**Product**
An overhead crane clamshell grab. It hangs from a hoist on an overhead runway, lifts grit and screenings out of a sewage works' pit and drops them into a washer's hopper.

**Who needs it**
Plant builders who fit out municipal sewage works. Today a man with a mobile crane empties the pit. The works want this done unattended.

**Site**
- Pit opening 1.2 × 0.7 m, floor 3 m below the hall's, up to 2 m of gritty water.
- Hopper rim 2.2 m above the floor. Ventilation ducts from 4.0 m up.
- Pit centre up to 4.2 m from the hopper's. The line between them runs at 32° to the back wall; pit and hopper stand square to that wall.
- The back wall carries load at the hopper end and steps back 0.5 m beyond it. At the pit end only the floor does, and a 4.5 m lane stays clear.

**Targets**
- 180 kg of wet grit a bite; 15 cycles an hour.
- 10 kN at the hook, proof-tested at 1.25 times that.
- 400 V three-phase, 3.5 kW connected.
- Installed mass under 1.3 t.

**Safety and control**
- On power loss or emergency stop, nothing drops or opens.
- Overload and slack rope stop the hoist. The plant's controller must know where the grab is.
- Oil stays out of the water.

**Volume and cost**
- 12 a year, to order.
- Made cost €40,000; special tooling €3,000 in all.

**Maker**
A plant engineering firm with machining, fabrication, coating and electrical shops, and regional suppliers for castings, forgings, mouldings, printed parts, gears, hydraulics and electronics.

---

### Headroom decides the layout

Between the 2.2 m rim and the 4.0 m ducts, everything must fit: portal beam, runway, hoist, block and grab. The runway's underside is at 3,560 mm. With 210 mm of runway, a 10 mm hanger plate and a 200 mm cross beam, the frame ends at 3,980 mm.

At the hoist's top limit the shell pivots are at 2,615 mm. The lips sweep 334 mm below them, so they pass 2,281 mm above the floor, 81 mm over the rim.

That rules out a hoist slung under its trolley. The trolley's plates end 78 mm below the beam, so 270 mm drum flanges would reach 348 mm down. With the drum beside the beam, the lowest thing over the block is the top sheave, about 203 mm down. Slinging it would cost some 145 mm. The drum therefore lies 295 mm behind the web, and five 20 mm steel plates, 69 kg, balance it in front. They run 430 mm along the beam, past both wheel axles. At 354 mm they would weigh 58 kg and, with the rope slack, leave the trolley's centre of mass 78 mm behind the web, only 2 mm short of the treads.

### A runway from a wall to a portal

The beam meets the wall on a mitred stub. Its other end hangs from a portal whose posts stand 5,320 mm apart, leaving 4,920 mm between their 400 mm plinths for the lane.

The runway has HEA 220 proportions, welded from flats: 220 × 11 mm flanges and a 7 mm web. Over 7.37 m, 10 kN and an estimated 196 kg trolley give 22.0 kN m; own weight adds 3.2. At 494 cm³ that is about 50 MPa, and the load bends the beam 9 mm. The wheels' local bending of the lower flange must still be added.

The same section for posts and cross beam would add about 360 kg and break the mass limit. Hollow sections, 120 × 120 × 5 and 120 × 200 × 5 mm, carry the load at about 60 MPa in the cross beam.

### Power inside the grab

To open on command, a rope-closed grab needs a second drum, and its closing pull lifts it out of the grit. A pump on the trolley needs two hoses reeled over the pit. We put motor, pump and oil into the grab instead, so only a 7.5 mm electric lead reaches it.

The 219 mm head tube is both backbone and oil tank. Its O-ringed covers keep water out, and the motor runs under oil. One central cylinder would need the tube's place and push it up or down by as much as 219 mm, against 81 mm to spare. Two cylinders, 50 mm bore and 131 mm stroke, therefore stand beside the tube.

### Closing force and keeping the shells together

At 120 bar each cylinder pushes 12 × 1,963 = 23.6 kN. Its lever about the pivot is 45 mm open, 80 mm at best and 47 mm shut, and the lip edge is 325 mm out. Each lip gets 3.2 kN at the start and 5.8 kN at the peak.

The 3.5 cm³ pump needs 6.7 N m at 120 bar; the motor gives 10. The shells close in 131 / 19 = 7 s.

One pump feeds both cylinders, so the shells would drift apart. Gear segments would run in grit; two parallel bars run on greased bushes. With one lip blocked at the relief pressure of 140 bar, the pair carries 27.5 × 47 / 39 = 33 kN. Each 30 × 10 mm bar, 395 mm between eyes, buckles at 33 kN and sees about 16.5. A blow on one locked lip, held to 180 bar by the shock valves, puts about 21 kN into each.

Backs, sides, lips and cutters are 450 HB wear plate, 6 to 12 mm thick. Roofs and lever arms, which dig less, are S355.

### Hoist: four falls of thin rope

Four falls bring 10 kN down to 2.5 kN in a 5 mm rope. Two falls would need 7 mm rope and, at the same bending ratio, a drum near 345 mm, further out and with more counterweight.

- Torque: 2.5 kN × 0.1225 m = 306 N m at the drum. The 6.1 N m motor through 65.9:1 at 90% gives 362.
- Speed: 136 mm/s at the hook.
- Last gear stage: 306 / 0.1125 = 2.7 kN on teeth 20 mm wide, so the gears are 42CrMo4; their hardening isn't specified yet and must follow from the flank pressure.
- Brake: 12 N m, where the load asks 4.6.
- Rope: 24.2 m takes 31.5 of the drum's 34 turns.

A load pin at the rope's dead end senses overload and slack rope. A geared switch ends the lift both ways.

### Travel and position

At 2% rolling drag, 11.9 kN needs 238 N; the drive gives 500 N at 333 mm/s. Two driven wheels share a cross shaft, so the trolley doesn't skew. Wet wheels can slip, so the encoder is zeroed at the end switch and checked by a sensor that sees the girder clips it passes. Drop lugs stand 3 mm clear of the flange and catch the trolley if a wheel fails.

### Making twelve a year

The tooling limit rules out moulds and casting patterns for the larger housings.

- Plates are laser-cut; welded pieces get their pin seats bored or reamed after welding.
- The gear case is milled from an aluminium block, with the dowel holes and lid-side bearing seats cut in one set-up.
- Cubicle cover and brake cowl are sintered PA12, 3 mm thick.
- Shafts, pins, wheels and cylinder parts are turned; gears are hobbed.
- Bronze bushes are turned slightly large in the bore and close in when pressed.

The travel and pump motors, the hoist motor's stator and rotor, brakes, pump, valve cartridges, hook, bearings, seals, reel hub and switchgear are bought.

### Cables and hoses

Two 12 mm cables follow the trolley in five loops behind the beam, towed by a pin. They plug into the cubicle, as do the leads of the trolley's motors, sensors and reel. A spring reel pays out the grab's lead, and a thin wire takes the strain off its slack bight. Four short DN6 hoses link valve block and cylinders; they never leave the head. The relief valves sit on the pump's side of the check valves, so they don't limit a blow on locked shells, which could burst a hose. Each locked line therefore has a shock valve in the block, which opens to the tank at 180 bar; the hoses are rated at 225.

### Assembly and service

Portal and runway go up first. The trolley's halves then close round the flange, followed by counterweights, festoon, stops, reel and cubicle. In the gear case each slow wheel reaches behind the next shaft's bearing, so the train is meshed on the bench and lowered in together.

The grab is built on the floor and its eye swung over the hook's point, past the latch. The pump motor's lead has one slack turn, so its cover can be wired outside the tube. Pivots, cylinder eyes and bars have grease nipples.

### Check against the brief

- **180 kg a bite:** to be tested. The shells hold an estimated 75 litres struck, 100 heaped; 180 kg needs them heaped, at 1.8 kg a litre with nothing in hand; a lighter bite calls for larger shells.
- **15 cycles an hour:** met on time; a cycle takes about 2 minutes of the 4 allowed. At full speed the hoist runs about 81 s of every 240, or 34% against its 40% rating, which leaves 15 s a cycle for slow approaches. Heat from starting isn't in that; the motor's maker must confirm it.
- **10 kN hook load:** to be tested. Drive torque and brake cover it, and the alloy steel hook is rated at 1.25 t, which is 12.3 kN; a 1 t hook would stop at 9.8. The rope's certificate must be confirmed.
- **1.25 proof test:** to be tested. It asks 383 N m, above rated but below the 650 N m peak.
- **Pit opening:** met, 1,050 × about 595 mm in 1,200 × 700 with the shells open, measured over the pump motor's lead, which stands out a little past the shells.
- **Pit depth:** met; open lips reach 3.55 m below the floor, the pit 3.
- **4.2 m to the pit:** met, 4.85 m.
- **Rim and ducts:** met, with 81 and 20 mm to spare; sag takes a little of the 81.
- **Wall, angle and lane:** met; the lane has 4.92 m against 4.5, the rear plinth stands 386 mm into the wall's 500 mm step, and a locked swivel sets the grab square to the pit. Wall and floor anchors have yet to be calculated.
- **Supply:** missed on input. The motors' shaft ratings alone make 1.8 + 1.5 + 0.2 = 3.5 kW; losses, brakes and controls come on top. Smaller motors are needed, unless the buyer, still to be asked, counts shaft ratings.
- **Mass:** met on an estimate of 1,110 kg against 1,300.
- **Work under water, no oil loss:** to be tested.
- **Power loss and emergency stop:** either cuts the supply, so both brakes apply by spring and check valves lock the shells; to be tested.
- **Overload, slack rope and position:** missed on height, which is known only at the limit switch's cams, so the hoist needs an encoder, which the model lacks. The other sensors are fitted; to be tested.
- **12 a year:** served by general-purpose processes.
- **Cost and tooling:** not costed, so neither €40,000 nor €3,000 is shown; quotes must settle both. Plate weldments, the milled case, printed covers and bought hydraulics serve them.

Weak spots, still open:

- With the rope slack, the trolley's centre of mass lies an estimated 63 mm behind the web. The treads start at 80 mm, so the balance must be checked on the first trolley and, if short, the counterweight increased.
- The valve block has a 2.25 mm wall between relief and check cavities, whose stress must be worked out before release.
- In a full pit the hook block goes under water too, and its thrust bearing is an open one that must be greased and checked often until a seal is designed in.
- The welded runway has long seams that a rolled section would save.

design.py (build123d, millimetres) builds the pieces and their assembly, and ends with product, the parts list, where each made piece names the folder of its shop programs. Its other words: bodies: what moves as one, the first standing still; joins: how the copies of a body hold; joints: a tree, each at 0 in the pose drawn; stops: copies that meet at the end of a range; loops: pins that close a linkage; couples: gears, screws, belts and cables; cables: drawn only; order: each copy with the way it comes from, and how far; show: about six seconds of the product at work; stands: false if it is held, hung or bolted down; mounted: what a wall, door or bench holds; along: threaded on before the wire is fixed; hosted: borne by the machine named in part_of; part_of: the larger machine; yearly: how many are made in a year; spec: the ratings, loads, sizes and flows of such a product; turn: leaves its place by turning; aside: pushed off its place meanwhile; drives: what moves each axis; tools: tool points with their payload. Part 1 of 5:

FILE: design.py
"""Electro-hydraulic clamshell grab under a low-headroom rope hoist, on a monorail between a wall and a portal."""

import math
from collections import namedtuple

from build123d import *


RIGHT, LEFT, BACK, FRONT, UP, DOWN = (1, 0, 0), (-1, 0, 0), (0, 1, 0), (0, -1, 0), (0, 0, 1), (0, 0, -1)
CUT = Mode.SUBTRACT
ON_FLOOR, FROM_LEFT = (Align.CENTER, Align.CENTER, Align.MIN), (Align.MIN, Align.CENTER, Align.CENTER)

# A turned shape along Z from "start": (diameter, length) steps outside and inside; its outer corners are chamfered.
Turned = namedtuple("Turned", "steps bore start chamfer", defaults=(0, 0, 0.5))
Gear = namedtuple("Gear", "module teeth start width")
Key = namedtuple("Key", "width height length seat")  # DIN 6885 A; seat is its depth in the shaft


def cos(angle):
    return math.cos(math.radians(angle))


def sin(angle):
    return math.sin(math.radians(angle))


def spot(radius, angle, centre=(0, 0)):
    return centre[0] + radius * cos(angle), centre[1] + radius * sin(angle)


def bearing_of(a, b):
    return math.degrees(math.atan2(b[1] - a[1], b[0] - a[0]))


def circle_of(diameter, count, first=0, centre=(0, 0)):
    return [spot(diameter / 2, first + 360 * k / count, centre) for k in range(count)]


def grid(xs, ys):
    return [(x, y) for x in xs for y in ys]


def both(value):
    return -value, value


def length_of(shape):
    return sum(length for _, length in shape.steps)


def end_of(shape):
    return shape.start + length_of(shape)


def reach_circle(point, angle, radius):
    """How far a line from point runs at angle until it meets a circle about the origin."""
    along = point[0] * cos(angle) + point[1] * sin(angle)
    return math.sqrt(along**2 + radius**2 - math.hypot(*point) ** 2) - along


# ---------------------------------------------------------------- standard sizes
PITCH = {3: 0.5, 4: 0.7, 5: 0.8, 6: 1, 8: 1.25, 10: 1.5, 12: 1.75, 16: 2, 20: 2.5}
CLEAR = {3: 3.4, 4: 4.5, 5: 5.5, 6: 6.6, 8: 9, 10: 11, 12: 13.5, 16: 17.5}
SPANNER, FLAT_H = {8: 13, 10: 16, 12: 18, 16: 24, 20: 30}, 6
G14, G14_PITCH, PORT_DEPTH = 13.16, 1.337, 13  # oil ports: ISO 228 G1/4
FINE = 1.5  # pitch of glands, plugs, cartridges and the cylinder's threads
B6203, B6204, B6006, B6007 = (17, 40, 12), (20, 47, 14), (30, 55, 13), (35, 62, 14)  # bore, outside, width
KEY_5, KEY_6, KEY_8, SHORT_KEY_8, KEY_10 = Key(5, 5, 12, 3), Key(6, 6, 16, 3.5), Key(8, 7, 28, 4), Key(8, 7, 18, 4), Key(10, 8, 40, 5)
KEY_PLAY, BACKLASH, PRESS, RUN, WELD_GAP = 0.3, 0.15, 0.05, 0.05, 0.3
EDGE_BREAK = 0.3  # the chamfer on cut edges that a hand meets
BUSH_PRESS, CLOSE_IN, CHROME = 0.08, 0.06, 0.02  # a bush's bore closes in to size as it is pressed home
M5_FIT, N7_FIT, SLIP = 0.012, 0.02, 0.03  # ISO 286 m5 under an inner ring that turns, N7 round an outer ring, f6 in a keyed hub
H7_FIT, SHRINK, LEAD_IN, WAVE_T = 0.01, 0.04, 0.8, 1  # H7 round an outer ring that stands, s6 under a wheel; a seat's chamfer; a wave washer as fitted
HUB_6204 = (B6204[1] - N7_FIT, B6204[2])
HOUSING_6203, HOUSING_6006, HOUSING_6007 = ((outside + H7_FIT, width) for _, outside, width in (B6203, B6006, B6007))
FLOATING_6203, FLOATING_6204 = ((outside + H7_FIT, width + WAVE_T) for _, outside, width in (B6203, B6204))
M16_END, M16_SHORT, LOCK_NUT_H = (16, 22), (16, 14), 16.4  # for a washer and a lock nut, or a thin nut; the thread runs out under the washer

# ---------------------------------------------------------------- runway and portal
BEAM_Z = 3560  # underside above the floor
BEAM_H, BEAM_W, FLANGE_T, WEB_T = 210, 220, 11, 7  # HEA 220, welded from flats
WEB_H = BEAM_H - 2 * FLANGE_T
ROOM_ANGLE = 32  # the wall, the portal and the grab stand at this angle to the runway
MITRE = (90 - ROOM_ANGLE) / 2
KNEE_X, STUB_LENGTH, KNEE_PLATE = -1865, 225, (270, 226, 10)
BEAM_LENGTH, TAIL_LENGTH = 5900, 1700  # butt welded, and ground flush
WALL_PLATE, WALL_ANCHORS = (420, 420, 15), grid(both(180), (-180, 0, 180))
WALL_GUSSET, WALL_GUSSET_Y = (130, 95, 8), 65
PORTAL_X, POST_Y = 4665, (1420, -3900)
POST, CROSS_W, CROSS_H, BOX_WALL, BOX_RADIUS = 120, 120, 200, 5, 10
FOOT_PLATE, FOOT_ANCHORS, PLINTH = (300, 300, 15), grid(both(115), both(115)), 85  # on concrete plinths
CAP_PLATE, CAP_OVERHANG, CAP_BOLTS = (210, 400, 12), 70, grid(both(84), (35, -130, -295))
KNEE_GUSSET, END_CAP_T = (240, 200, 10), 5
HANGER_PLATE, HANGER_BOLTS = (400, BEAM_W, 10), grid(both(170), both(70))
HANGER_X = PORTAL_X / cos(ROOM_ANGLE)
CROSS_Z = BEAM_Z + BEAM_H + HANGER_PLATE[2]
POST_LENGTH = CROSS_Z - 2 * CAP_PLATE[2] - FOOT_PLATE[2] - PLINTH
CROSS_LENGTH = POST_Y[0] - POST_Y[1] + POST
BEAM_START = KNEE_X + KNEE_PLATE[2] / 2 / cos(MITRE)
TAIL_START = BEAM_START + BEAM_LENGTH
TRAVEL, LIFT = (-240, 4850), (-60, 6000)
STOP_T, STOP_Y, STOP_Z, STOP_JAW, STOP_BOLT_Y = 20, (70, 150), (-32, 62), -10, 98
BUFFER, BUFFER_AT = (30, 20), (132, 35)
STOP_BLOCK, STOP_BLOCK_Y = (60, 30, 20), 86  # welded behind the stops at the beam's open end
END_SWITCH, END_SWITCH_AT, END_SWITCH_SCREWS, END_SWITCH_HOLE = (40, 24, 96), (205, 128), both(14), 12
MAGNET, STOP_BEFORE, SLOW_BEFORE = (30, 15), 20, 270  # the end switch slows the trolley, then stops it, so far from the buffers
MAGNET_X = [END_SWITCH_AT[0] + end + way * before for end, way in zip(TRAVEL, (1, -1)) for before in (STOP_BEFORE, SLOW_BEFORE)]

# festoon behind the beam
RAIL_Y, RAIL_X, RAIL, RAIL_TOP = 660, (-1090, 4910), (30, 32, 2), 200  # C30 track
ARM, ARM_WALL, ARM_RADIUS, ARM_Y, CLIP_Y, ARM_ACCESS = 30, 2, 4, (-135, RAIL_Y + 25), 122, 14
ARM_X = [-760 + 1125 * k for k in range(6)]
SADDLE_X, SADDLE_Z, SADDLE_R, LOOP_BOTTOM = (-1065, -795, -573, -369, -163), 118, 30, -450
FESTOON_D, CARRIER_LENGTH = 12, 92  # the carriers' buffers meet before their cables do
SUPPLY_BOX, SUPPLY_X, SUPPLY_Z, SUPPLY_SCREWS = (160, 120, 80), -1500, 105, both(92)

# ---------------------------------------------------------------- trolley (origin: under the beam, over the hook)
SIDE_Y, SIDE_T = 130, 10
SIDE_OUT = SIDE_Y + SIDE_T
SIDE_X = (-220, 265)
SIDE_OUTLINE = [(SIDE_X[1], -66), (SIDE_X[1], 115), (230, 150), (-190, 150), (SIDE_X[0], 120), (SIDE_X[0], 20), (-155, -62)]
FRONT_EDGE = [(-52, -62), (-40, -78), (40, -78), (52, -66)]
REAR_EDGE = [(-100, -62), (-79, -8), (-40, -8), (-12, -78), (90, -78), (102, -66)]  # cut away where the drum's fall slants past
WHEEL_D, WHEEL_X, TREAD_W, RIM_W, GUIDE_RIM = 80, (-160, 180), 33, 14, (100, 2)
GAUGE_PLAY, SHIM = 3, (20.1, 28, 1.5)  # a side; shims go from one side of a wheel to the other to suit the flange as rolled
WHEEL_Y, WHEEL_W, WHEEL_Z = BEAM_W / 2 + GAUGE_PLAY - TREAD_W, TREAD_W + RIM_W, FLANGE_T + WHEEL_D / 2
SHIM_Z, TEETH_W = (-SHIM[2], WHEEL_W, WHEEL_W + SHIM[2]), RIM_W - GUIDE_RIM[1]
WHEEL_BORE = [HUB_6204, (41, WHEEL_W - 2 * B6204[2]), HUB_6204]
WHEEL_GEAR, TRAVEL_GEAR = Gear(2.5, 44, WHEEL_W - TEETH_W, TEETH_W), Gear(2.5, 20, 0, TEETH_W)
TRAVEL_ANGLE, GEARMOTOR_RATIO = -60, 16
TIE_RODS, ROD_D = grid(both(125), [-40]), 28
DROP_LUG, DROP_LUG_X, DROP_LUG_PLAY, DROP_LUG_THREAD = (40, 57, 20), 10, 3, 18
DROP_LUG_SCREWS = [(DROP_LUG_X, FLANGE_T / 2 + z) for z in both(18)]
GEARMOTOR_SCREWS = grid(both(37), both(37))
# plates behind the cubicle balance the hoist, so that all four wheels bear with the rope slack
WEIGHT_OUTLINE = [(-215, 5), (-190, -20), (-104, -20), (-104, -42), (104, -42), (104, -20), (190, -20), (215, 5), (215, 150), (189, 188), (-189, 188), (-215, 150)]
WEIGHT_T, WEIGHTS, WEIGHT_BOLTS = 20, 5, grid((-105, 135), [122])
# the top sheave (in front) and the rope's dead end (behind) each swing between two lugs, in line with their falls
HANG_Y, HANG_Z, HANG_D, HANG_T, HANG_PLAY, FLAG_REACH = 105, -50, 16, 12, 1, 20.1
HANG_OUTLINE = [(0, -18), (38, -18), (55, -8), (55, 8), (38, 18), (0, 18)]
HANG_EYE, FLAG_SCREW = (SIDE_Y - HANG_Y, 0), (SIDE_Y - HANG_Y + FLAG_REACH, 0)
THIMBLE_W, THIMBLE_LENGTH = 14, 92
YOKE_W, YOKE_T, YOKE_DROP, YOKE_R, YOKE_ARC, KEEPER_GAP = 30, 25, 98, 74, 150, 2
YOKE_CHEEK_T, YOKE_CHEEK_R, YOKE_CHEEK_ARC = 6, 67, 110
SWING_PIN = Turned([(34, 6), (HANG_D - RUN, YOKE_W + 2 * (HANG_PLAY + HANG_T) + 0.5), (9.5, 2.5), (12, 15.5)], start=-6)
CLEAT_Y, CLEAT_REACH, CLEAT_BORE, CLEAT_ANGLES = (-40, 110), 66, 40, (-103, -66)  # they hold the leads clear of the ropes


def tip(gear):
    return gear.module * (gear.teeth + 2)


def centres(a, b):
    return a.module * (a.teeth + b.teeth) / 2


def meshing(turn, gear, mate, angle):
    """How far mate is turned, when it lies at angle from gear and that is turned by turn."""
    return angle + 180 + 180 / mate.teeth - (turn - angle) * gear.teeth / mate.teeth


TRAVEL_AT = spot(centres(WHEEL_GEAR, TRAVEL_GEAR), TRAVEL_ANGLE, (WHEEL_X[1], WHEEL_Z))
PINION_Y, JOURNAL = WHEEL_Y + WHEEL_GEAR.start, 17
IDLER_WHEEL = Turned([(WHEEL_D, TREAD_W), (GUIDE_RIM[0], RIM_W)], WHEEL_BORE)
DRIVEN_WHEEL = Turned([(WHEEL_D, TREAD_W), GUIDE_RIM, (tip(WHEEL_GEAR), TEETH_W)], WHEEL_BORE)
AXLE = Turned([(ROD_D, 8), (B6204[0], SIDE_OUT - WHEEL_Y + SHIM[2] - 1), M16_END], start=-8 - SHIM[2])
WHEEL_SPACER = Turned([(27, WHEEL_BORE[1][1])], 20.2)
AXLE_COLLAR = Turned([(27, (YOKE_T - B6204[2]) / 2)], 20.2, chamfer=0.3)
TIE_ROD = Turned([(16, 31), (ROD_D, 2 * SIDE_Y), (16, 31)], start=-SIDE_Y - 31, chamfer=1)
YOKE_OUT = YOKE_T / 2 + YOKE_CHEEK_T
SHEAVE_AXLE = Turned([AXLE.steps[0], (B6204[0], 2 * YOKE_OUT - 1), M16_END], start=-YOKE_OUT - 8)
TRAVEL_SHAFT = Turned([(JOURNAL - 0.03, 27), (22, 2 * PINION_Y), (JOURNAL - 0.03, 58)], start=-PINION_Y - 27)
TRAVEL_KEYS = (*both(PINION_Y + TEETH_W / 2), SIDE_OUT + 20)
TRAVEL_PINION = Turned([(tip(TRAVEL_GEAR), TEETH_W)], JOURNAL)
TRAVEL_BUSH_SEAT, TRAVEL_BUSH_RIM = 23, SIDE_Y - PINION_Y - TEETH_W - 0.2
TRAVEL_BUSH = Turned([(30, TRAVEL_BUSH_RIM), (TRAVEL_BUSH_SEAT + PRESS, SIDE_T - 0.5)], JOURNAL + 0.03 + CLOSE_IN, start=-TRAVEL_BUSH_RIM, chamfer=0.3)

# ---------------------------------------------------------------- hoist (origin: drum axis, on the gear case; Z along the beam)
HOIST_AT, TRAIN_ANGLE, MOTOR_OFFSET, MOTOR_ANGLE = (-80, 295, 30), 22, 103, 7
DRUM_GEAR, DRUM_PINION = Gear(2.5, 90, -46, 20), Gear(2.5, 17, -47, 22)
SECOND_GEAR, SECOND_PINION = Gear(2, 60, -66, 16), Gear(2, 17, -66, 19)
FIRST_GEAR, MOTOR_PINION = Gear(1.5, 60, -43, 16), Gear(1.5, 17, -45, 19)
OUTPUT_AT = spot(centres(DRUM_GEAR, DRUM_PINION), TRAIN_ANGLE)
MOTOR_AT = spot(MOTOR_OFFSET, MOTOR_ANGLE, OUTPUT_AT)
LAY_SPAN, MOTOR_SPAN = centres(SECOND_GEAR, SECOND_PINION), centres(FIRST_GEAR, MOTOR_PINION)
LAY_ANGLE = MOTOR_ANGLE - math.degrees(math.acos((LAY_SPAN**2 + MOTOR_OFFSET**2 - MOTOR_SPAN**2) / (2 * LAY_SPAN * MOTOR_OFFSET)))
LAY_AT = spot(LAY_SPAN, LAY_ANGLE, OUTPUT_AT)
CASE_T, CASE_WALL, LID_T, SEAL_D, RELIEF_D, RELIEF_DEPTH = 68, 23, 20, 47, 28, 1.5
SPINDLE_SEAL, DRUM_SEAL, LIMIT_THREAD, LID_WELL = (10, 22, 6), (40, 55, 7), 13, (48, 12.5)
FOOT_X, TOW_PAD_X, TOW_Y = SIDE_OUT - HOIST_AT[1], 325, 40
ROPE_D, ROPE_R, ROPE_PITCH, FALLS, ROPE_TURNS = 5, 122.5, 5.5, 4, 34  # two and a half turns stay on at the lowest hook
# three rollers stand so close over the rope that a slack turn can't leave its groove
ROLLER_D, ROLLER_GAP, ROLLER_ANGLES, ROLLER_EAR, ROLLER_THREAD = 47, 0.5, (125, 245, 345), 14, 15
ROLLER_AT = [spot(ROPE_R + (ROPE_D + ROLLER_D) / 2 + ROLLER_GAP, a) for a in ROLLER_ANGLES]
ROLLER = Turned([(24, 12), (ROLLER_D, 183)], 14.3, start=0.5)
ROLLER_AXLE = Turned([(10, 10), (7.5, 2.5), (14, 196), (7.5, 2), (10, 12)], start=-12.5)
CASE_POCKET = [(0, 0, 118), (*LAY_AT, 50), (*MOTOR_AT, 40), (*OUTPUT_AT, 66)]
LID_OUTLINE = [(0, 0, 130), (*LAY_AT, 62), (*MOTOR_AT, 56), (*OUTPUT_AT, 78)]
CASE_OUTLINE = [(0, 0, 130), (*MOTOR_AT, 96), (TOW_PAD_X - 6, TOW_Y - 20, 6), (TOW_PAD_X - 6, TOW_Y + 45, 6), (*MOTOR_AT, 96), (*ROLLER_AT[0], ROLLER_EAR), (FOOT_X + 6, 96, 6), (FOOT_X + 6, -39, 6)]
NUT_NOTCH = (46, 48, 11)  # room for a wheel axle's nut: depth both ways, width, corner radius
LID_SCREWS = [*(spot(124, a) for a in (90, 135, 180, 225, 270)), (125, -78), spot(56, -65, LAY_AT), spot(48, 15, MOTOR_AT), spot(72, 80, OUTPUT_AT)]
LID_DOWELS, LID_JACKS = [spot(124, 157), spot(48, 55, MOTOR_AT)], [spot(124, 168), spot(48, -15, MOTOR_AT)]
DOWEL_D, DOWEL_SLOT = 6, 7  # the lid takes the dowel by the drum in a slot of this length, which points at the other
LID_PLUGS = [(-40, 60), (0, -95)]
CASE_SCREW_Z, LID_THREAD, DOWEL_DEPTH, FOOT_THREAD, TOW_THREAD, MOTOR_THREAD, SHIELD_THREAD, BRAKE_THREAD, END_THREAD = (-17, -47), 16, 13, 23, 16, 15, 13, 10, 22
CASE_SCREWS, SUPPORT_SCREW_Y = grid(CASE_SCREW_Z, (-30, 85)), (-48, 92)
MOTOR_SPIGOT, MOTOR_SCREWS = (146, 3), circle_of(178, 4, 45)
LIMIT_SCREWS = [spot(36, a, OUTPUT_AT) for a in (90, 270)]
SUPPORT_Z, SUPPORT_T = 232, 20
SUPPORT_OUTLINE = [(0, 0, 48), (FOOT_X + 8, 98, 8), (FOOT_X + 8, -54, 8)]
DRUM_D, DRUM_DISC_D, DRUM_DISC_T, DRUM_Z, DRUM_LENGTH, DRUM_REGISTER = 243.5, 270, 6, 10, 212, (228, 5)
DRUM_GROOVE_R, GROOVE_START = 2.7, 7.25  # a left-hand helix, which passes +X at this height, half a turn before the tube
DRUM_GROOVE_CENTRE = ROPE_R - ROPE_D / 2 + DRUM_GROOVE_R
CLAMP_ANGLES, CLAMP_ROPE, CLAMP_H, CLAMP_NIP = (200, 240), 1.5 * ROPE_PITCH, 10, 0.4  # from the bolt to the rope; height over the drum; squeeze
DRUM_TUBE = Turned([(DRUM_D, DRUM_LENGTH)], [DRUM_REGISTER, (225, DRUM_LENGTH - 2 * DRUM_REGISTER[1]), DRUM_REGISTER], start=DRUM_Z)
DRUM_BEARING_Z, DRUM_SHAFT_D = (-CASE_WALL, SUPPORT_Z + SUPPORT_T - B6007[2]), 42
DRUM_DISC = Turned([(DRUM_DISC_D, DRUM_DISC_T), (DRUM_REGISTER[0] - 0.1, 4)], DRUM_SHAFT_D + 0.1, -DRUM_DISC_T, 0)
DRUM_DISC_HOLES = (50, circle_of(135, 4))
GEAR_SEAT, OUTPUT_SEAT, DRUM_SEAT, LID_BEARING_Z = 22, 30, 34, -CASE_T - B6203[2]
SEAT_6203, SEAT_6204, SEAT_6006, SEAT_6007 = (size[0] + M5_FIT for size in (B6203, B6204, B6006, B6007))
DRUM_SHAFT = Turned([(DRUM_SEAT + SHRINK, 44), (SEAT_6007, 13.5), (DRUM_SEAL[0], 10), (DRUM_SHAFT_D, DRUM_BEARING_Z[1] - 1), (SEAT_6007, 13.5)], start=-66.5, chamfer=0.4)
DRUM_WHEEL = Turned([(60, 21), (tip(DRUM_GEAR), DRUM_GEAR.width), (40, 3)], DRUM_SEAT, start=-67)
END_WASHER = Turned([(42, 5)], CLEAR[10])
OUTPUT_SHAFT = Turned([(SPINDLE_SEAL[0], 24), (SEAT_6203, 14), (OUTPUT_SEAT + SHRINK, 19), (tip(DRUM_PINION), DRUM_PINION.width), (GEAR_SEAT, 2), (SEAT_6203, 12)], start=LID_BEARING_Z - 24, chamfer=0.3)
LAY_SHAFT = Turned([(SEAT_6203, 12), (GEAR_SEAT, 2), (tip(SECOND_PINION), SECOND_PINION.width), (GEAR_SEAT - SLIP, 22), (SEAT_6203, 14)], start=LID_BEARING_Z)
SECOND_WHEEL = Turned([(tip(SECOND_GEAR), SECOND_GEAR.width), (44, 3)], OUTPUT_SEAT, start=SECOND_GEAR.start)
FIRST_WHEEL = Turned([(36, 4), (tip(FIRST_GEAR), FIRST_GEAR.width), (36, 2)], GEAR_SEAT, start=-47)
KEY_PAIR = (0, 180)  # both slow wheels are shrunk on over two keys
DRUM_KEY_Z, OUTPUT_KEY_Z, LAY_KEY_Z, SPINDLE_FLAT = -45, -56.5, -36, (4, 15)
STATOR_D, STATOR_BORE, STATOR_Z, CORE_LENGTH, AIR_GAP, WINDING = 135, 75, 30, 120, 0.3, (122, 20)  # IEC 90 laminations
ROTOR_SEAT, MOTOR_LENGTH, MOTOR_D, SHIELD_T, BRAKE_SEAT, FAN_SEAT = 32, 190, 166, 16, 15, (14, 20)
PINION_SOCKET, PINION_GRIP = (14, 45), 20  # the shank grips beyond the bearing, whose seat it would swell
CIRCLIP_GROOVE, CIRCLIP_EDGE = (13.4, 1.1), 1.9  # DIN 471 14 x 1, behind the fan
PINION = Turned([(tip(MOTOR_PINION), MOTOR_PINION.width), (20, 2), (PINION_SOCKET[0] - SLIP, PINION_SOCKET[1] - PINION_GRIP - 3), (PINION_SOCKET[0] + PRESS, PINION_GRIP)], start=MOTOR_PINION.start)
ROTOR_SHAFT = Turned([(SEAT_6006, 21), (36, 33), (ROTOR_SEAT + PRESS, CORE_LENGTH), (27, 36), (SEAT_6204, 16), (BRAKE_SEAT, 56), FAN_SEAT, CIRCLIP_GROOVE, (FAN_SEAT[0], CIRCLIP_EDGE)], start=-24)
MOTOR_HOUSING = Turned([(MOTOR_SPIGOT[0] - 0.1, MOTOR_SPIGOT[1]), (190, 12), (MOTOR_D, MOTOR_LENGTH - 12)], [(128, STATOR_Z + 3), (STATOR_D - BUSH_PRESS, MOTOR_LENGTH - STATOR_Z)], start=-3)
FIN_ROOT, FIN_GAP, FIN_START, FIN_LANES = 73, 8, 30, [12 * k for k in range(-3, 4)]
FIN_SIDES = {0: FIN_LANES, 90: FIN_LANES, 180: FIN_LANES, 270: FIN_LANES[:2] + FIN_LANES[-2:]}  # the terminal box's pad lies on the last
MOTOR_PAD, MOTOR_BOX, MOTOR_BOX_Z, MOTOR_BOX_SCREWS, PAD_THREAD = 81, (70, 76, 50), 135, both(43), 8.5
MOTOR_LEAD_HOLE, MOTOR_LEAD_X, MOTOR_EARTH_X = 12, 21, -18
END_SHIELD = Turned([(STATOR_D - 0.15, 4), (MOTOR_D + 2, SHIELD_T)], [FLOATING_6204, (36, 5)], start=MOTOR_LENGTH - 4)
SHIELD_SCREWS, SHIELD_EAR, BRAKE_SCREWS = circle_of(151, 4, 45), 7, circle_of(90, 3)
BRAKE_Z, BRAKE_D, BRAKE_H = MOTOR_LENGTH + SHIELD_T, 102, 42
FAN_D, FAN_Z = 140, end_of(ROTOR_SHAFT) - CIRCLIP_EDGE - CIRCLIP_GROOVE[1] - FAN_SEAT[1]
ROTOR_KEYS = [(BRAKE_SEAT, BRAKE_Z + 10), (FAN_SEAT[0], FAN_Z + 9)]
COWL_D, COWL_H, COWL_T, COWL_ANGLES = 176, 96, 3, (0, 105, 255)
COWL_LEAD_Z, COWL_THREAD, STATOR_SCREW_AT = 44, 12, (45, 123)
TOW_ARM, TOW_X = (40, 8), 25
TOW_PIN = Turned([(16, 62)], CLEAR[8])

# ---------------------------------------------------------------- cubicle (origin: face of the back plate; Z toward the viewer)
CUBICLE_AT, BACK_PLATE, GASKET_T = (25, -260, 50), (332, 280, 5), 3.5
GASKET_FREE = 5  # self-adhesive closed-cell foam, squeezed to GASKET_T
COVER_W, COVER_H, COVER_DEPTH, COVER_T, COVER_DRAFT, COVER_RADIUS = 328, 276, 190, 3, 10, 12
COVER_FACE, COVER_BROW, COVER_CHIN, CREASE_Y = (-84, 102), (133, 158), (-134, 110), -73
COVER_SCREWS, CUBICLE_SCREWS = grid(both(134), (-60, 86)), grid((-85, 75), (-19, 57.5))
COVER_RECESS, COVER_SEAT = 18, COVER_DEPTH - 4  # each screw sits in a recess that runs out at the side
COVER_POST = Turned([(12, COVER_SEAT - COVER_T), (9, COVER_T)])  # its spigot takes the screw's force off the plastic
CUBICLE_SPACER = Turned([(20, -CUBICLE_AT[1] - BACK_PLATE[2] - SIDE_OUT)])
MODULE_W, MODULE_H, DIN_ROWS = 45, 58, [(0, 95, 230), (-49, 20, 190), (0, -50, 230)]  # EN 60715 rails: x, y, length
SHOULDER = (11, 14)  # where a module's terminals lie: width, and depth behind its front
PANEL_EARTH, BEAM_EARTH_X, LUG_REACH = (138, 10), SUPPLY_X - 140, 14
CONTACTOR, STRIP = (MODULE_W, MODULE_H, 64, 5), (DIN_ROWS[2][2], 44, 60, 28)  # width, height, depth, terminals a row
RELAY = (MODULE_W / 2, MODULE_H, 64, 3)
DIN_SCREWS = [(x + side * (length / 2 - 12), y) for x, y, length in DIN_ROWS for side in both(1)]
SOCKET_X, SOCKET_Y, PLUG_ELBOW = [31 * (k - 4.5) for k in range(10)], -112, 40
BOARD, BOARD_AT, BOARD_HOLES, BOARD_Z = (68, 56, 1.6), (86, 20), grid(both(29), both(23)), 12
BOARD_TERMINAL_X, BOARD_TERMINAL_Y, BOARD_TERMINAL_H = {"J1": -19, "J2": -3, "J3": 13}, -22, 14
BRACKET_T, BRACKET_SCREWS, SENSOR_SCREWS = 4, grid((125, 150), [115]), grid((215, 255), [150])
BRACKET_OUTLINE = [(112, 103), (168, 103), (168, 70), (194, 70), (194, 140), (266, 140), (266, 160), (194, 160), (194, 212), (168, 212), (168, 127), (112, 127)]
SENSOR, SENSOR_AT = (68, 50, 100), (235, 150)

# cable reel (origin: on its arm; Z toward the viewer)
REEL_AT, REEL_ARM_T, REEL_ARM_SCREWS = (320, -216), 8, [(175, -48), (248, -48)]
REEL_D, REEL_CORE, REEL_CAP, REEL_Z, REEL_W, REEL_T = 248, 200, 124, 14, 84, 2
REEL_SCREWS, SPINDLE_SCREWS, LEAD_D = circle_of(160, 4, 45), circle_of(54, 4, 45), 7.5
LEAD_EYE, LEAD_TURNS, CAP_GLAND, REEL_CAP_SCREWS = spot(86, 160), 10, (44, -30, 116), circle_of(88, 4, 25)
REEL_GROMMET = Turned([(14, REEL_T), (18, 2)], 8, chamfer=0)

# ---------------------------------------------------------------- hook block (origin: on the sheaves' axis)
BLOCK_Z, SHEAVE_X, SHEAVE_PITCH_D, GROOVE_R, GROOVE_ANGLE = 3141, 50, 100, 2.75, 22.5
BLOCK_Y = 11  # here the side pulls of the four falls cancel
SHEAVE = Turned([(112, 18)], [(41, 2), (HUB_6204[0], 16)], start=-9)
SHEAVE_COVER, COVER_DISH, COVER_BOSS, COVER_EDGE = Turned([(124, 15)], 20.2), (115, 10), (28, 3), 4
ROPE_WINDOW = (-20, 50, 4)  # from, to, depth
CROSSHEAD = Turned([M16_SHORT, (B6204[0], 29), (ROD_D, 2), (70, 66), (ROD_D, 2), (B6204[0], 29), M16_SHORT], start=-78)
CROSSHEAD_FLATS, NUT_WELL, THRUST, THRUST_Z, SHANK_HOLE = (-30, 16), (46, -13), (20, 35, 10), -16, 20.5  # thrust bearing 51104
SWIVEL_SCREW = (-23, 26)  # it locks the hook once the grab is set square to the pit
SWIVEL_SPOT = (10, 20.5)  # the spot face for its hole: diameter, and distance from the hook's axis
HOOK_SEAT, HOOK_MOUTH, HOOK_BAR, HOOK_NUT_H = -145, 22, 14, 17  # single hook, about DIN 15401 No. 0.8
LATCH_AT, LATCH_FACE, LATCH_TIP, LATCH_T, LATCH_LUG, LATCH_SWING = (16, -72), 24, -120, 2, 8, 50.5

# ---------------------------------------------------------------- head (origin: between the shell pivots; Y along them)
PIVOT_X, SWING, EYE_D, EYE_R, EYE_Z = 205, 110, 20, 42, 451
PIVOT_Z = BLOCK_Z + HOOK_SEAT - EYE_Z + EYE_D / 2
HEAD_Y, HEAD_T = 58, 12
HEAD_OUT = HEAD_Y + HEAD_T
EAR, EAR_R, HEAD_TOP, HEAD_BOTTOM = (212, 366), 50, 385, -42
HEAD_FLANK = [(232, HEAD_BOTTOM), (260, 30), (260, EAR[1]), (EAR[0], HEAD_TOP)]
PIN_NOTCH, HOSE_WINDOW, LEAD_HOLE = (258, 72, 20), (104, 50), (45, 350, 20)
HEAD_GROMMET = Turned([(LEAD_HOLE[2], HEAD_T), (23, 3)], 8, chamfer=0)
TUBE_D, TUBE_WALL, TUBE_Y, TUBE_Z, TUBE_SEAT, RING_SEAT = 219, 10, 250, 149, 217, (203, 65)
# both ends are turned: outside up to a shoulder for the head plate, inside down to one for the cover ring
HEAD_TUBE = Turned([(TUBE_SEAT, TUBE_Y - HEAD_Y), (TUBE_D, 2 * HEAD_Y), (TUBE_SEAT, TUBE_Y - HEAD_Y)], [RING_SEAT, (TUBE_D - 2 * TUBE_WALL, 2 * (TUBE_Y - RING_SEAT[1])), RING_SEAT], -TUBE_Y)
BRIDGE, BRIDGE_Z, KEEL = (280, 2 * HEAD_Y, 12), 364, (90, 2 * HEAD_OUT, 8)
EYE_LEG = EYE_Z - EYE_R - BRIDGE_Z
CANOPY, CANOPY_Z, STAY_W, STAY_Y = (200, TUBE_Y - HEAD_OUT, 8), 330, 18, -240
PIVOT_D, PIN_D, KEEPER, KEEPER_HOLES, KEEPER_BITE, PIN_PROUD = 35, 25, (68, 25, 6), both(22), 5, 12
PIVOT_PIN = Turned([(PIVOT_D - RUN, 2 * HEAD_OUT + PIN_PROUD + 2)], start=-HEAD_OUT - 2, chamfer=1)
EAR_PIN = Turned([(PIN_D - RUN, PIVOT_PIN.steps[0][1])], start=PIVOT_PIN.start, chamfer=1)
GREASE_BORE, GREASE_END, GREASE_HOLE, GREASE_Z, NIPPLE_DEPTH, KEEPER_PLAY = 7, 4, 4, 8, 9, 0.2

# power pack, under oil in the tube
COVER_Y, PACK_BORE, PACK_SCREWS = 210, 165, circle_of(184, 8, 22.5)
COVER_RING = Turned([(RING_SEAT[0] - WELD_GAP, 25)], PACK_BORE, start=-25, chamfer=1)
RING_BEVEL = 4  # the ring's oil-tight weld lies in this 45 degree groove, flush under the cover
TANK_COVER = Turned([(PACK_BORE - 0.4, 5), (160, 4), (PACK_BORE - 0.4, 5), (202, 12)], start=-14, chamfer=0.5)
PORT_X, COVER_PORT_Z, PIPE_D, PIPE_WALL = (-34, 0, 34), 48, 10, 1.5
TRANSFER_D, TRANSFER_SOCKET, TRANSFER_RING, PUMP_LENGTH = 10, 9, (7, 2), 82
FAR_PORTS = [(45, 30), (0, 66), (0, -66), (-38, 54)]  # feed-through, filler, magnetic drain, sight glass; the air over the oil takes up its swell
SLACK_Z, SLACK_BEND, SLACK_DIP = (-28, -19), 30, 60  # the motor lead's slack turn: its depths, the arc of its end bends, its slope into the motor
RING_THREAD, ROD_THREAD, PUMP_THREAD = 16, 14, 15
PACK_RODS, BELL_Y, BELL_LENGTH = circle_of(148, 4, 45), 86, 82
PACK_ROD = Turned([(8, 22), (14, COVER_Y + TANK_COVER.start - BELL_Y), (6, 2), (8, 10)], start=-22)
TRANSFER_END = [(TRANSFER_D - RUN, 2), (TRANSFER_RING[0], 2.7), (TRANSFER_D - RUN, TRANSFER_SOCKET - 4.7)]
TRANSFER_TUBE = Turned([*TRANSFER_END, (14, COVER_Y + TANK_COVER.start - BELL_Y - PUMP_LENGTH - 0.4), *TRANSFER_END[::-1]], 4.5, -TRANSFER_SOCKET, 0.3)
TRANSFER_RING_Z = (TRANSFER_TUBE.start + 3.35, end_of(TRANSFER_TUBE) - 3.35)
# IEC 90 B14: spigot 95, four M8 on 115, shaft 24 x 50; pump: group 1, pilot 32
BELL = Turned([(132, BELL_LENGTH - 12), (164, 12)], [(95, 4), (72, BELL_LENGTH - 12), (32, 8)], start=-BELL_LENGTH)
BELL_SCREWS, PUMP_SCREWS = circle_of(115, 4), circle_of(84, 2)
VALVE_BLOCK, VALVE_Z, GALLERY_D = (120, 66, 64), 298, 8
VALVE_Y = -TUBE_Y + VALVE_BLOCK[1] / 2
# three-port and two-port cartridge cavities, M16 x 1.5: (diameter, depth) of each step beyond the thread, and the cartridges' necks and sealing lands
CHECK_CAVITY, RELIEF_CAVITY = [(12, 54), (13, 36.5), (14.5, 21)], [(12, 42), (14.5, 32)]
CHECK_STEM, RELIEF_STEM = [(12 - RUN, 6), (8, 10), (13 - RUN, 6), (7, 11)], [(12 - RUN, 9), (7, 22)]
HOSE_ROW = 16
HOSE_PORTS, RISER_Y, RELIEF_Y, VALVE_SCREWS = grid(both(PORT_X[2]), both(HOSE_ROW)), 8, -8, grid(both(50), [-23])
JUNCTION_BOX, JUNCTION_AT, JUNCTION_SCREWS, WIRE_EYE_AT = (58, 64, 34), (LEAD_HOLE[0], -185), both(37), (8, -234)
BANJO_W, BANJO_NOSE, BANJO_SOCKET, HOSE_END, HOSE_D = 20, 34, 22, 44, 12
BANJO_R, HOSE_BORE, HOSE_NECK, FERRULE = 12, 6, 11, (17, 20)  # compact wire-braid hose DN6, 225 bar, least bend radius 40
ADAPTOR_H, ADAPTOR_NOSE = 7, (14, 10)  # ISO 8434-1 8L: 24 degree cone, M14 x 1.5

# ---------------------------------------------------------------- shell (origin: its pivot, drawn open; X outward)
SHELL_W, SKIN_T, BACK_R, BACK_ARC, BACK_FLAT = 584, 6, 308, 63, 42
SKIN_BREAK = 0.25  # the chamfer round back and roof
LIP_T, LIP_W, LAND, BEVEL, LIP_GAP = 12, 62.2, 4, 45, 0.5
ROOF_EDGE, ROOF_ANGLE, ROOF_W, ROOF_BEND, ROOF_R = (83, 65), 93, 182, 73, 14
CHEEK_T, CUTTER_T, CUTTER_W, CUTTER_TOP = 8, 10, 58, (-120, -113)
CHEEK_Y = SHELL_W / 2 - CUTTER_T - CHEEK_T
WEB_W, RIB_T, RIB_ARC = 110, 8, 38  # corner webs
ARM_IN, SHELL_ARM_T, ARM_BASE, HUB_D = 32, 12, (10, 150), 60
LUG_R, LUG_ANGLE, LEVER_R, LEVER_ANGLES, BAR_W, BAR_T = 80, 62, 76, (161, -51), 30, 10
LUG = spot(LUG_R, LUG_ANGLE)
UPPER_LEVER, LOWER_LEVER = (spot(LEVER_R, a) for a in LEVER_ANGLES)
BAR_ENDS = [(-PIVOT_X - LOWER_LEVER[0], LOWER_LEVER[1]), (PIVOT_X + UPPER_LEVER[0], UPPER_LEVER[1])]
BAR_LENGTH = math.dist(*BAR_ENDS)
ROOF_APEX = spot(ROOF_W, ROOF_ANGLE, ROOF_EDGE)
WALL_ANGLE = ROOF_ANGLE - ROOF_BEND
WALL_W = reach_circle(ROOF_APEX, WALL_ANGLE, BACK_R - 0.2)
ROOF_TOE = spot(SKIN_T, ROOF_ANGLE - 90, ROOF_EDGE)
ROOF_NOOK = spot(ROOF_W - SKIN_T * math.tan(math.radians(ROOF_BEND / 2)), ROOF_ANGLE, ROOF_TOE)
SHELL_PEAK = spot(reach_circle(ROOF_NOOK, WALL_ANGLE, BACK_R), WALL_ANGLE, ROOF_NOOK)


def opened(x, z):
    """Where a point of the shut shell lies when it is open."""
    return x * cos(SWING) - z * sin(SWING), x * sin(SWING) + z * cos(SWING)


def on_lip(x):
    """The point of the lip's inner face that lies at x when the shell is shut."""
    return BACK_R, (x - BACK_R * cos(SWING)) / sin(SWING)


CUTTER_X = (LIP_GAP - PIVOT_X, LIP_GAP - PIVOT_X + CUTTER_W)
CUTTER_OUTLINE = [opened(CUTTER_X[0], CUTTER_TOP[0]), on_lip(CUTTER_X[0]), on_lip(CUTTER_X[1]), opened(CUTTER_X[1], CUTTER_TOP[1])]
CUTTER_EDGE = [opened(CUTTER_X[0], z) for z in (-50, -500)]
WEB_ANGLE, WEB_LENGTH = bearing_of(ROOF_TOE, CUTTER_OUTLINE[3]), math.dist(ROOF_TOE, CUTTER_OUTLINE[3]) - 6
HUB = Turned([(HUB_D, 2 * HEAD_Y - 5)], 45, start=2.5 - HEAD_Y)
PIVOT_BUSH = Turned([(HUB.bore + BUSH_PRESS, 40)], PIVOT_D + CLOSE_IN)
THRUST_WASHER_T = 2
EYE_BORE = 32
EYE_BUSH, BAR_BUSH = (Turned([(EYE_BORE + BUSH_PRESS, length)], PIN_D + CLOSE_IN) for length in (30, BAR_T))
ARM_OUT = ARM_IN + SHELL_ARM_T
ROD_PIN = Turned([(34, 6), (PIN_D - RUN, 2 * ARM_OUT), (13, 3), (16, 8.5)], start=-ARM_OUT - 6)
BAR_PLAY, BAR_EYE, BAR_NIPPLE_ANGLES, BUSH_OIL_HOLE = 0.5, 26, (-60, -120), 3
BAR_PIN = Turned([(34, 3), (PIN_D - RUN, BAR_T + 2 * BAR_PLAY), (16, SHELL_ARM_T + 11.5)], start=-BAR_T - 2 * BAR_PLAY - 3)
HEAD_FLATS = 30

# cylinder, 50 bore, 28 rod (origin: its ear pin; Z toward the rod)
CYLINDER_TOP = (EAR[0] - PIVOT_X, EAR[1])
CYLINDER_LENGTH, CYLINDER_ANGLE = math.dist(CYLINDER_TOP, LUG), bearing_of(CYLINDER_TOP, LUG)
STROKE = math.dist(CYLINDER_TOP, spot(LUG_R, LUG_ANGLE - SWING)) - CYLINDER_LENGTH
BORE, PISTON_ROD_D, BARREL_D, SLEEVE_FLAT, BAR_PRESSURE, RELIEF_PRESSURE = 50, 28, 60, 22, 120, 140
EAR_SLEEVE = Turned([(50, 2 * HEAD_Y - 2)], EYE_BORE, start=1 - HEAD_Y)
ROD_SLEEVE = Turned([(50, 2 * ARM_IN - 2)], EYE_BORE, start=1 - ARM_IN)
BARREL_CAP = Turned([(BARREL_D, 12), (BORE - 0.1, 4)], start=SLEEVE_FLAT)
BARREL = Turned([(BARREL_D, 224)], [(BORE, 206), (54.5, 3), (54, 15)], start=34)
SEAL_CONE = (52.2, 3)  # a 20 degree lead-in for the seals: its mouth and length
BARREL_PORTS, PORT_FLAT, PORT_FLAT_W, PORT_HOLE = (50, 225), BARREL_D / 2 - 2, 24, 5
PORT_BOSS = Turned([(22, 16)], G14)
GUIDE_RING = Turned([(BORE - 0.08 - CLOSE_IN, 17.8)], 44, 74.2, 0.3)  # it swells on the piston
PISTON = Turned([(36, 20), (BORE - 0.3, 6), (42, 4.2), (BORE - 0.3, 6), (GUIDE_RING.bore + BUSH_PRESS, GUIDE_RING.steps[0][1])], start=38, chamfer=0.3)
PISTON_SEAL_Z, PISTON_THREAD = 64, 28
PISTON_ROD = Turned([(20, 22), (17.5, 3), (PISTON_ROD_D - 0.03 - 2 * CHROME, CYLINDER_LENGTH - SLEEVE_FLAT - 92)], start=67)
GLAND = Turned([(BORE - RUN, 4), (45, 4), (BORE - RUN, 7), (54, 12), (51.5, 3), (BARREL_D, 8)], [(38, 14), (36, 6.3), (28.3, 12.7), (36, 5)], start=228, chamfer=0.3)
GLAND_BUSH = Turned([(GLAND.bore[0][0] + BUSH_PRESS, GLAND.bore[0][1])], PISTON_ROD_D + 0.02 + CLOSE_IN, GLAND.start, 0.3)
GLAND_RING_Z, ROD_SEAL_Z, WIPER_Z, GLAND_FLATS = 234, 242, 261, 55


# ================================================================ sketches and cutters
def corners(steps, start, chamfer, side):
    """The (radius, z) corners of a run of steps, the outer ones chamfered; side is 1 outside and -1 in a bore."""
    points, z = [], start
    for k, (d, length) in enumerate(steps):
        for way, mate, end in ((1, k - 1, z), (-1, k + 1, z + length)):
            drop = side * (d - steps[mate][0]) / 2 if 0 <= mate < len(steps) else math.inf
            broken = d and chamfer and drop >= 1.5 * chamfer and length > 2 * chamfer
            points += [(d / 2 - side * chamfer, end), (d / 2, end + way * chamfer)][::way] if broken else [(d / 2, end)]
        z += length
    return points


def bore_of(shape):
    return shape.bore if isinstance(shape.bore, list) else [(shape.bore, length_of(shape))]


def half_section(shape):
    outside, inside = corners(shape.steps, shape.start, shape.chamfer, 1), corners(bore_of(shape), shape.start, shape.chamfer, -1)
    with BuildSketch(Plane.XZ) as sketch:
        Polygon(*outside, *inside[::-1], align=None)
    return sketch.sketch


def belt(circles):
    """The outline that a belt takes round circles (x, y, radius), given anticlockwise."""
    pairs = list(zip(circles, [*circles[1:], circles[0]]))
    normals = [bearing_of(a, b) - math.degrees(math.acos((a[2] - b[2]) / math.dist(a[:2], b[:2]))) for a, b in pairs]
    with BuildSketch() as sketch:
        with BuildLine():
            for (a, b), normal, following in zip(pairs, normals, [*normals[1:], normals[0]]):
                Line(spot(a[2], normal, a), spot(b[2], normal, b))
                CenterArc(b[:2], b[2], normal, (following - normal) % 360)
        make_face()
    return sketch.sketch


def drilled(outline, holes=()):
    """An outline less holes, given as (diameter, places)."""
    with BuildSketch() as sketch:
        add(outline)
        for diameter, places in holes:
            with Locations(*places):
                Circle(diameter / 2, mode=CUT)
    return sketch.sketch


def rounded(points, radius):
    with BuildSketch() as sketch:
        Polygon(*points, align=None)
        fillet(sketch.vertices(), radius)
    return sketch.sketch


def oblong(size, radius=8, centre=(0, 0)):
    with BuildSketch() as sketch:
        with Locations(centre):
            RectangleRounded(size[0], size[1], radius) if radius else Rectangle(size[0], size[1])
    return sketch.sketch


def disc(diameter, centre=(0, 0)):
    with BuildSketch() as sketch:
        with Locations(centre):
            Circle(diameter / 2)
    return sketch.sketch


def sector(radius, angle, centre):
    """It opens upward from its centre."""
    with BuildSketch() as sketch:
        with BuildLine():
            arc = CenterArc(centre, radius, 90 - angle / 2, angle)
            Polyline(arc @ 1, centre, arc @ 0)
        make_face()
    return sketch.sketch


def hexagon(across_flats, z=0):
    with BuildSketch(Plane.XY.offset(z)) as sketch:
        RegularPolygon(across_flats / 2, 6, major_radius=False)
    return sketch.sketch


def gusset(size, nose=12):
    return rounded([(nose, 0), (size[0], 0), (size[0], nose), (nose, size[1]), (0, size[1]), (0, nose)], 2)


def box_section(width, height, wall, radius):
    with BuildSketch() as sketch:
        RectangleRounded(width, height, radius)
        RectangleRounded(width - 2 * wall, height - 2 * wall, radius - wall, mode=CUT)
    return sketch.sketch


def mitred(length, width):
    shift = width / 2 * math.tan(math.radians(MITRE))
    with BuildSketch() as sketch:
        Polygon((-shift, -width / 2), (length, -width / 2), (length, width / 2), (shift, width / 2), align=None)
    return sketch.sketch


def tooth_gaps(gear):
    """What the hob takes from a blank: 20 degree involute gaps, with a tooth on +X."""
    pitch = gear.module * gear.teeth / 2
    base, root, top = pitch * cos(20), pitch - 1.25 * gear.module, tip(gear) / 2 + 0.3

    def half_gap(radius):
        pressure = math.acos(min(base / radius, 1))
        return math.degrees((math.pi * gear.module + BACKLASH) / 4 / pitch + math.tan(pressure) - pressure - math.tan(math.radians(20)) + math.radians(20))

    foot = root + 0.2 * gear.module
    low = max(base, foot + 0.1)
    radii = [low + (top - low) * k / 4 for k in range(5)]
    floor = half_gap(low) - math.degrees(0.2 * gear.module / root)
    step, edges = 360 / gear.teeth, []
    for k in range(gear.teeth):
        middle = (k + 0.5) * step
        down, up = ([spot(r, middle + side * half_gap(r)) for r in radii[::side]] for side in both(1))
        corner = [down[-1], spot(foot, middle - half_gap(low)), spot(root, middle - floor), spot(root, middle + floor), spot(foot, middle + half_gap(low)), up[0]]
        edges += [Edge.make_spline(down), *(Edge.make_line(a, b) for a, b in zip(corner, corner[1:])), Edge.make_spline(up), Edge.make_line(up[-1], spot(top, middle + step - half_gap(top)))]
    return Pos(0, 0, gear.start) * Face(Wire.make_circle(top + 2), [Wire(edges)])


def keyway_top(bore, key):
    return bore / 2 - key.seat + key.height + KEY_PLAY


def keyway(bore, key, z):
    top = keyway_top(bore, key)
    return Pos(0, 0, z) * oblong((top, key.width), 0, (top / 2, 0))


def keyseat(shaft, key, z):
    with BuildSketch(Plane((shaft / 2 - key.seat, 0, z), x_dir=UP, z_dir=RIGHT)) as sketch:
        SlotOverall(key.length, key.width)
    return sketch.sketch


def flats(across, z):
    """Two spanner flats, to be cut from z upward."""
    with BuildSketch(Plane.XY.offset(z)) as sketch:
        with Locations((-across, 0), (across, 0)):
            Rectangle(across, 2 * across)
    return sketch.sketch


def core_depth(depth, pitch):
    return depth + 2 * pitch


def tapped(d, depth, pitch=None):
    """A blind tapped hole from the origin down, with its core drilled deeper."""
    pitch = pitch or PITCH[d]
    return solid_of(Turned([(d - pitch, 2 * pitch), (d, depth)], start=-core_depth(depth, pitch), chamfer=0))


def bored(d, depth):
    return solid_of(Turned([(d, depth)], start=-depth, chamfer=0))


def seat(d, depth):
    """A bore with a lead-in."""
    with BuildPart() as hole:
        with BuildSketch(Plane.XZ):
            Polygon((0, 0), (0, -depth), (d / 2, -depth), (d / 2, -LEAD_IN), (d / 2 + LEAD_IN, 0), align=None)
        revolve(axis=Axis.Z)
    return hole.part


def pointed(d, depth):
    """A blind hole as a 140 degree drill leaves it."""
    with BuildPart() as hole:
        with BuildSketch(Plane.XZ):
            Polygon((0, 0), (0, -depth - d / 2 * math.tan(math.radians(20))), (d / 2, -depth), (d / 2, 0), align=None)
        revolve(axis=Axis.Z)
    return hole.part


def solid_of(shape):
    with BuildPart() as piece:
        revolve(half_section(shape), Axis.Z)
    return piece.part


def plate_of(sketch, thickness):
    with BuildPart() as piece:
        extrude(sketch, thickness, dir=UP)
    return piece.part


def at(point, z=UP, x=None):
    return Location(Plane(origin=point, x_dir=x, z_dir=z))


def facing(x, y, z, turn=0):
    """Upright, with Z toward the viewer and X to the right."""
    return at((x, y, z), FRONT, RIGHT) * Rot(0, 0, turn)


def under(x, y, z):
    return at((x, y, z), DOWN, RIGHT)


# ================================================================ runway and portal
def make_beam_flange():
    with BuildPart() as piece:
        extrude(mitred(BEAM_LENGTH, BEAM_W), FLANGE_T / 2, both=True)
    return piece.part


def make_lower_tail():
    with BuildPart() as piece:
        Box(TAIL_LENGTH, BEAM_W, FLANGE_T, align=FROM_LEFT)
        chamfer(piece.edges().group_by(Axis.X)[-1], EDGE_BREAK)
    return piece.part


TAIL_HOLES = [(HANGER_X - TAIL_START + x, y) for x, y in HANGER_BOLTS]


def make_upper_tail():
    with BuildPart() as piece:
        Box(TAIL_LENGTH, BEAM_W, FLANGE_T, align=FROM_LEFT)
        chamfer(piece.edges().group_by(Axis.X)[-1], EDGE_BREAK)
        with Locations(*TAIL_HOLES):
            Hole(CLEAR[12] / 2)
    return piece.part


WEB_MAGNETS, TAIL_MAGNETS = ([at((x - start, WEB_T / 2, END_SWITCH_AT[1] - BEAM_H / 2), BACK) for x in xs] for start, xs in ((BEAM_START, MAGNET_X[:2]), (TAIL_START, MAGNET_X[2:])))


def make_tail_web():
    with BuildPart() as piece:
        Box(TAIL_LENGTH, WEB_T, WEB_H, align=FROM_LEFT)
        chamfer(piece.edges().group_by(Axis.X)[-1], EDGE_BREAK)
        with Locations(*TAIL_MAGNETS):
            add(bored(6, WEB_T), mode=CUT)
    return piece.part


WEB_HOLES = [at((SUPPLY_X - BEAM_START + x, WEB_T / 2, 0), BACK) for x in SUPPLY_SCREWS]
WEB_EARTH_HOLE = at((BEAM_EARTH_X - BEAM_START, WEB_T / 2, 0), BACK)


def make_beam_web():
    with BuildPart() as piece:
        extrude(mitred(BEAM_LENGTH, WEB_T), WEB_H / 2, both=True)
        with Locations(*WEB_HOLES, *WEB_MAGNETS):
            add(bored(6, WEB_T), mode=CUT)
        with Locations(WEB_EARTH_HOLE):
            add(bored(5, WEB_T), mode=CUT)
    return piece.part


def make_stub_flange():
    with BuildPart() as piece:
        extrude(mitred(STUB_LENGTH, BEAM_W), FLANGE_T / 2, both=True)
    return piece.part


def make_stub_web():
    with BuildPart() as piece:
        extrude(mitred(STUB_LENGTH, WEB_T), WEB_H / 2, both=True)
    return piece.part


def make_knee_plate():
    return plate_of(oblong(KNEE_PLATE, 5), KNEE_PLATE[2])


def make_wall_plate():
    return plate_of(drilled(oblong(WALL_PLATE, 20), [(CLEAR[16], WALL_ANCHORS)]), WALL_PLATE[2])

def make_wall_gusset():
    return plate_of(gusset(WALL_GUSSET), WALL_GUSSET[2])


def make_post():
    return plate_of(box_section(POST, POST, BOX_WALL, BOX_RADIUS), POST_LENGTH)


def make_foot_plate():
    return plate_of(drilled(oblong(FOOT_PLATE, 15), [(CLEAR[16], FOOT_ANCHORS), (20, [(0, 0)])]), FOOT_PLATE[2])


def make_cap_plate():
    return plate_of(drilled(oblong(CAP_PLATE, 10, (0, CAP_OVERHANG - CAP_PLATE[1] / 2)), [(CLEAR[12], CAP_BOLTS)]), CAP_PLATE[2])


def make_knee_gusset():
    return plate_of(gusset(KNEE_GUSSET), KNEE_GUSSET[2])


def make_cross_beam():
    return plate_of(box_section(CROSS_W, CROSS_H, BOX_WALL, BOX_RADIUS), CROSS_LENGTH)


def make_end_cap():
    return plate_of(drilled(oblong((CROSS_W, CROSS_H), BOX_RADIUS), [(8, [(0, 15 - CROSS_H / 2)])]), END_CAP_T)


def make_hanger_plate():
    return plate_of(drilled(oblong(HANGER_PLATE, 10), [(CLEAR[12], HANGER_BOLTS)]), HANGER_PLATE[2])


STOP_BOLT_HOLE = at((STOP_BOLT_Y, STOP_Z[0], STOP_T / 2), FRONT)


def make_end_stop():
    """A C-clamp over the edge of the lower flange."""
    (inner, outer), (low, high) = STOP_Y, STOP_Z
    throat = BEAM_W / 2 + 3
    outline = [(inner, low), (outer, low), (outer, high), (inner + 25, high), (inner, high - 25), (inner, FLANGE_T), (throat, FLANGE_T), (throat, STOP_JAW), (inner, STOP_JAW)]
    with BuildPart() as piece:
        extrude(drilled(rounded(outline, 3), [(8, [BUFFER_AT])]), STOP_T, dir=UP)
        with Locations(STOP_BOLT_HOLE):
            add(bored(12, STOP_JAW - low), mode=CUT)
    return piece.part


def make_stop_block():
    return plate_of(oblong(STOP_BLOCK, 2), STOP_BLOCK[2])


ARM_HOLES = [at((ARM / 2, 0, z), RIGHT) for z in (*both(CLIP_Y), RAIL_Y)]


def make_rail_arm():
    with BuildPart() as piece:
        extrude(Pos(0, 0, ARM_Y[0]) * box_section(ARM, ARM, ARM_WALL, ARM_RADIUS), ARM_Y[1] - ARM_Y[0])
        chamfer(piece.faces().filter_by(Axis.Z).edges(), EDGE_BREAK)
        with Locations(*ARM_HOLES):
            add(bored(CLEAR[8], ARM), mode=CUT)
            add(bored(ARM_ACCESS, ARM_WALL), mode=CUT)
        mouths = piece.edges().filter_by(lambda edge: edge.is_closed).group_by(Axis.X)
        chamfer(mouths[0] + mouths[-1], EDGE_BREAK)
    return piece.part


# ================================================================ trolley
def trolley_holes():
    return [(B6204[0], grid(WHEEL_X, [WHEEL_Z])), (CLEAR[16], TIE_RODS), (TRAVEL_BUSH_SEAT, [TRAVEL_AT]), (CLEAR[8], DROP_LUG_SCREWS)]


SPACER_AT = [(CUBICLE_AT[0] + x, CUBICLE_AT[2] + y) for x, y in CUBICLE_SCREWS]
FOOT_AT = [(HOIST_AT[0] + z, HOIST_AT[2] + y) for z, y in CASE_SCREWS + grid([SUPPORT_Z + SUPPORT_T / 2], SUPPORT_SCREW_Y)]
GEARMOTOR_AT = [(TRAVEL_AT[0] + x, TRAVEL_AT[1] + z) for x, z in GEARMOTOR_SCREWS]
END_SWITCH_HOLES = [(END_SWITCH_AT[0] + x, END_SWITCH_AT[1]) for x in END_SWITCH_SCREWS]


def make_front_plate():
    holes = [*trolley_holes(), (CLEAR[12], WEIGHT_BOLTS), (CLEAR[8], SPACER_AT), (8, REEL_ARM_SCREWS)]
    return plate_of(drilled(rounded(SIDE_OUTLINE + FRONT_EDGE, 8), holes), SIDE_T)


def make_rear_plate():
    holes = [*trolley_holes(), (CLEAR[10], FOOT_AT), (6, GEARMOTOR_AT), (CLEAR[5], END_SWITCH_HOLES), (END_SWITCH_HOLE, [END_SWITCH_AT])]
    return plate_of(drilled(rounded(SIDE_OUTLINE + REAR_EDGE, 8), holes), SIDE_T)


def make_counterweight():
    """It slides over the cubicle's spacers, and clears the wheels' nuts and the drop lug's screws."""
    holes = [(CUBICLE_SPACER.steps[0][0] + 1, SPACER_AT), (CLEAR[12], WEIGHT_BOLTS), (36, grid(WHEEL_X, [WHEEL_Z])), (20, DROP_LUG_SCREWS)]
    return plate_of(drilled(rounded(WEIGHT_OUTLINE, 8), holes), WEIGHT_T)


def make_hanger_lug():
    with BuildSketch() as outline:
        Polygon(*HANG_OUTLINE, align=None)
        fillet([v for v in outline.vertices() if v.X > 0], 8)
    return plate_of(drilled(outline.sketch, [(HANG_D, [HANG_EYE]), (6, [FLAG_SCREW])]), HANG_T)


YOKE_CENTRE, YOKE_EYE = (0, -YOKE_DROP), at((YOKE_W / 2, 0, YOKE_T / 2), RIGHT)


def make_sheave_yoke():
    """Its neck hangs on the swing pin; its bow stands close over the sheave's rim, and keeps a slack rope in the groove."""
    with BuildPart() as piece:
        with BuildSketch() as outline:
            add(sector(YOKE_R, YOKE_ARC, YOKE_CENTRE))
            add(oblong((YOKE_W, 4 * HANG_D), 0, (0, -HANG_D)))
            add(disc(SHEAVE.steps[0][0] + 2 * KEEPER_GAP, YOKE_CENTRE), mode=CUT)
            fillet(outline.vertices(), 4)
        extrude(amount=YOKE_T)
        with Locations(YOKE_EYE):
            add(bored(HANG_D, YOKE_W), mode=CUT)
    return piece.part


def make_yoke_cheek():
    tips = [(*spot(YOKE_CHEEK_R, 90 + half, YOKE_CENTRE), 0) for half in both(YOKE_CHEEK_ARC / 2)]
    with BuildSketch() as outline:
        add(sector(YOKE_CHEEK_R, YOKE_CHEEK_ARC, YOKE_CENTRE))
        Polygon(*[p[:2] for p in tips], (0, -YOKE_DROP - 38), align=None)
        fillet(outline.vertices().sort_by(Axis.Y)[0], 22)
    return plate_of(drilled(outline.sketch, [(B6204[0], [YOKE_CENTRE])]), YOKE_CHEEK_T)


DROP_LUG_HOLES = [at((0, z - FLANGE_T / 2, DROP_LUG[2] / 2), RIGHT) for _, z in DROP_LUG_SCREWS]
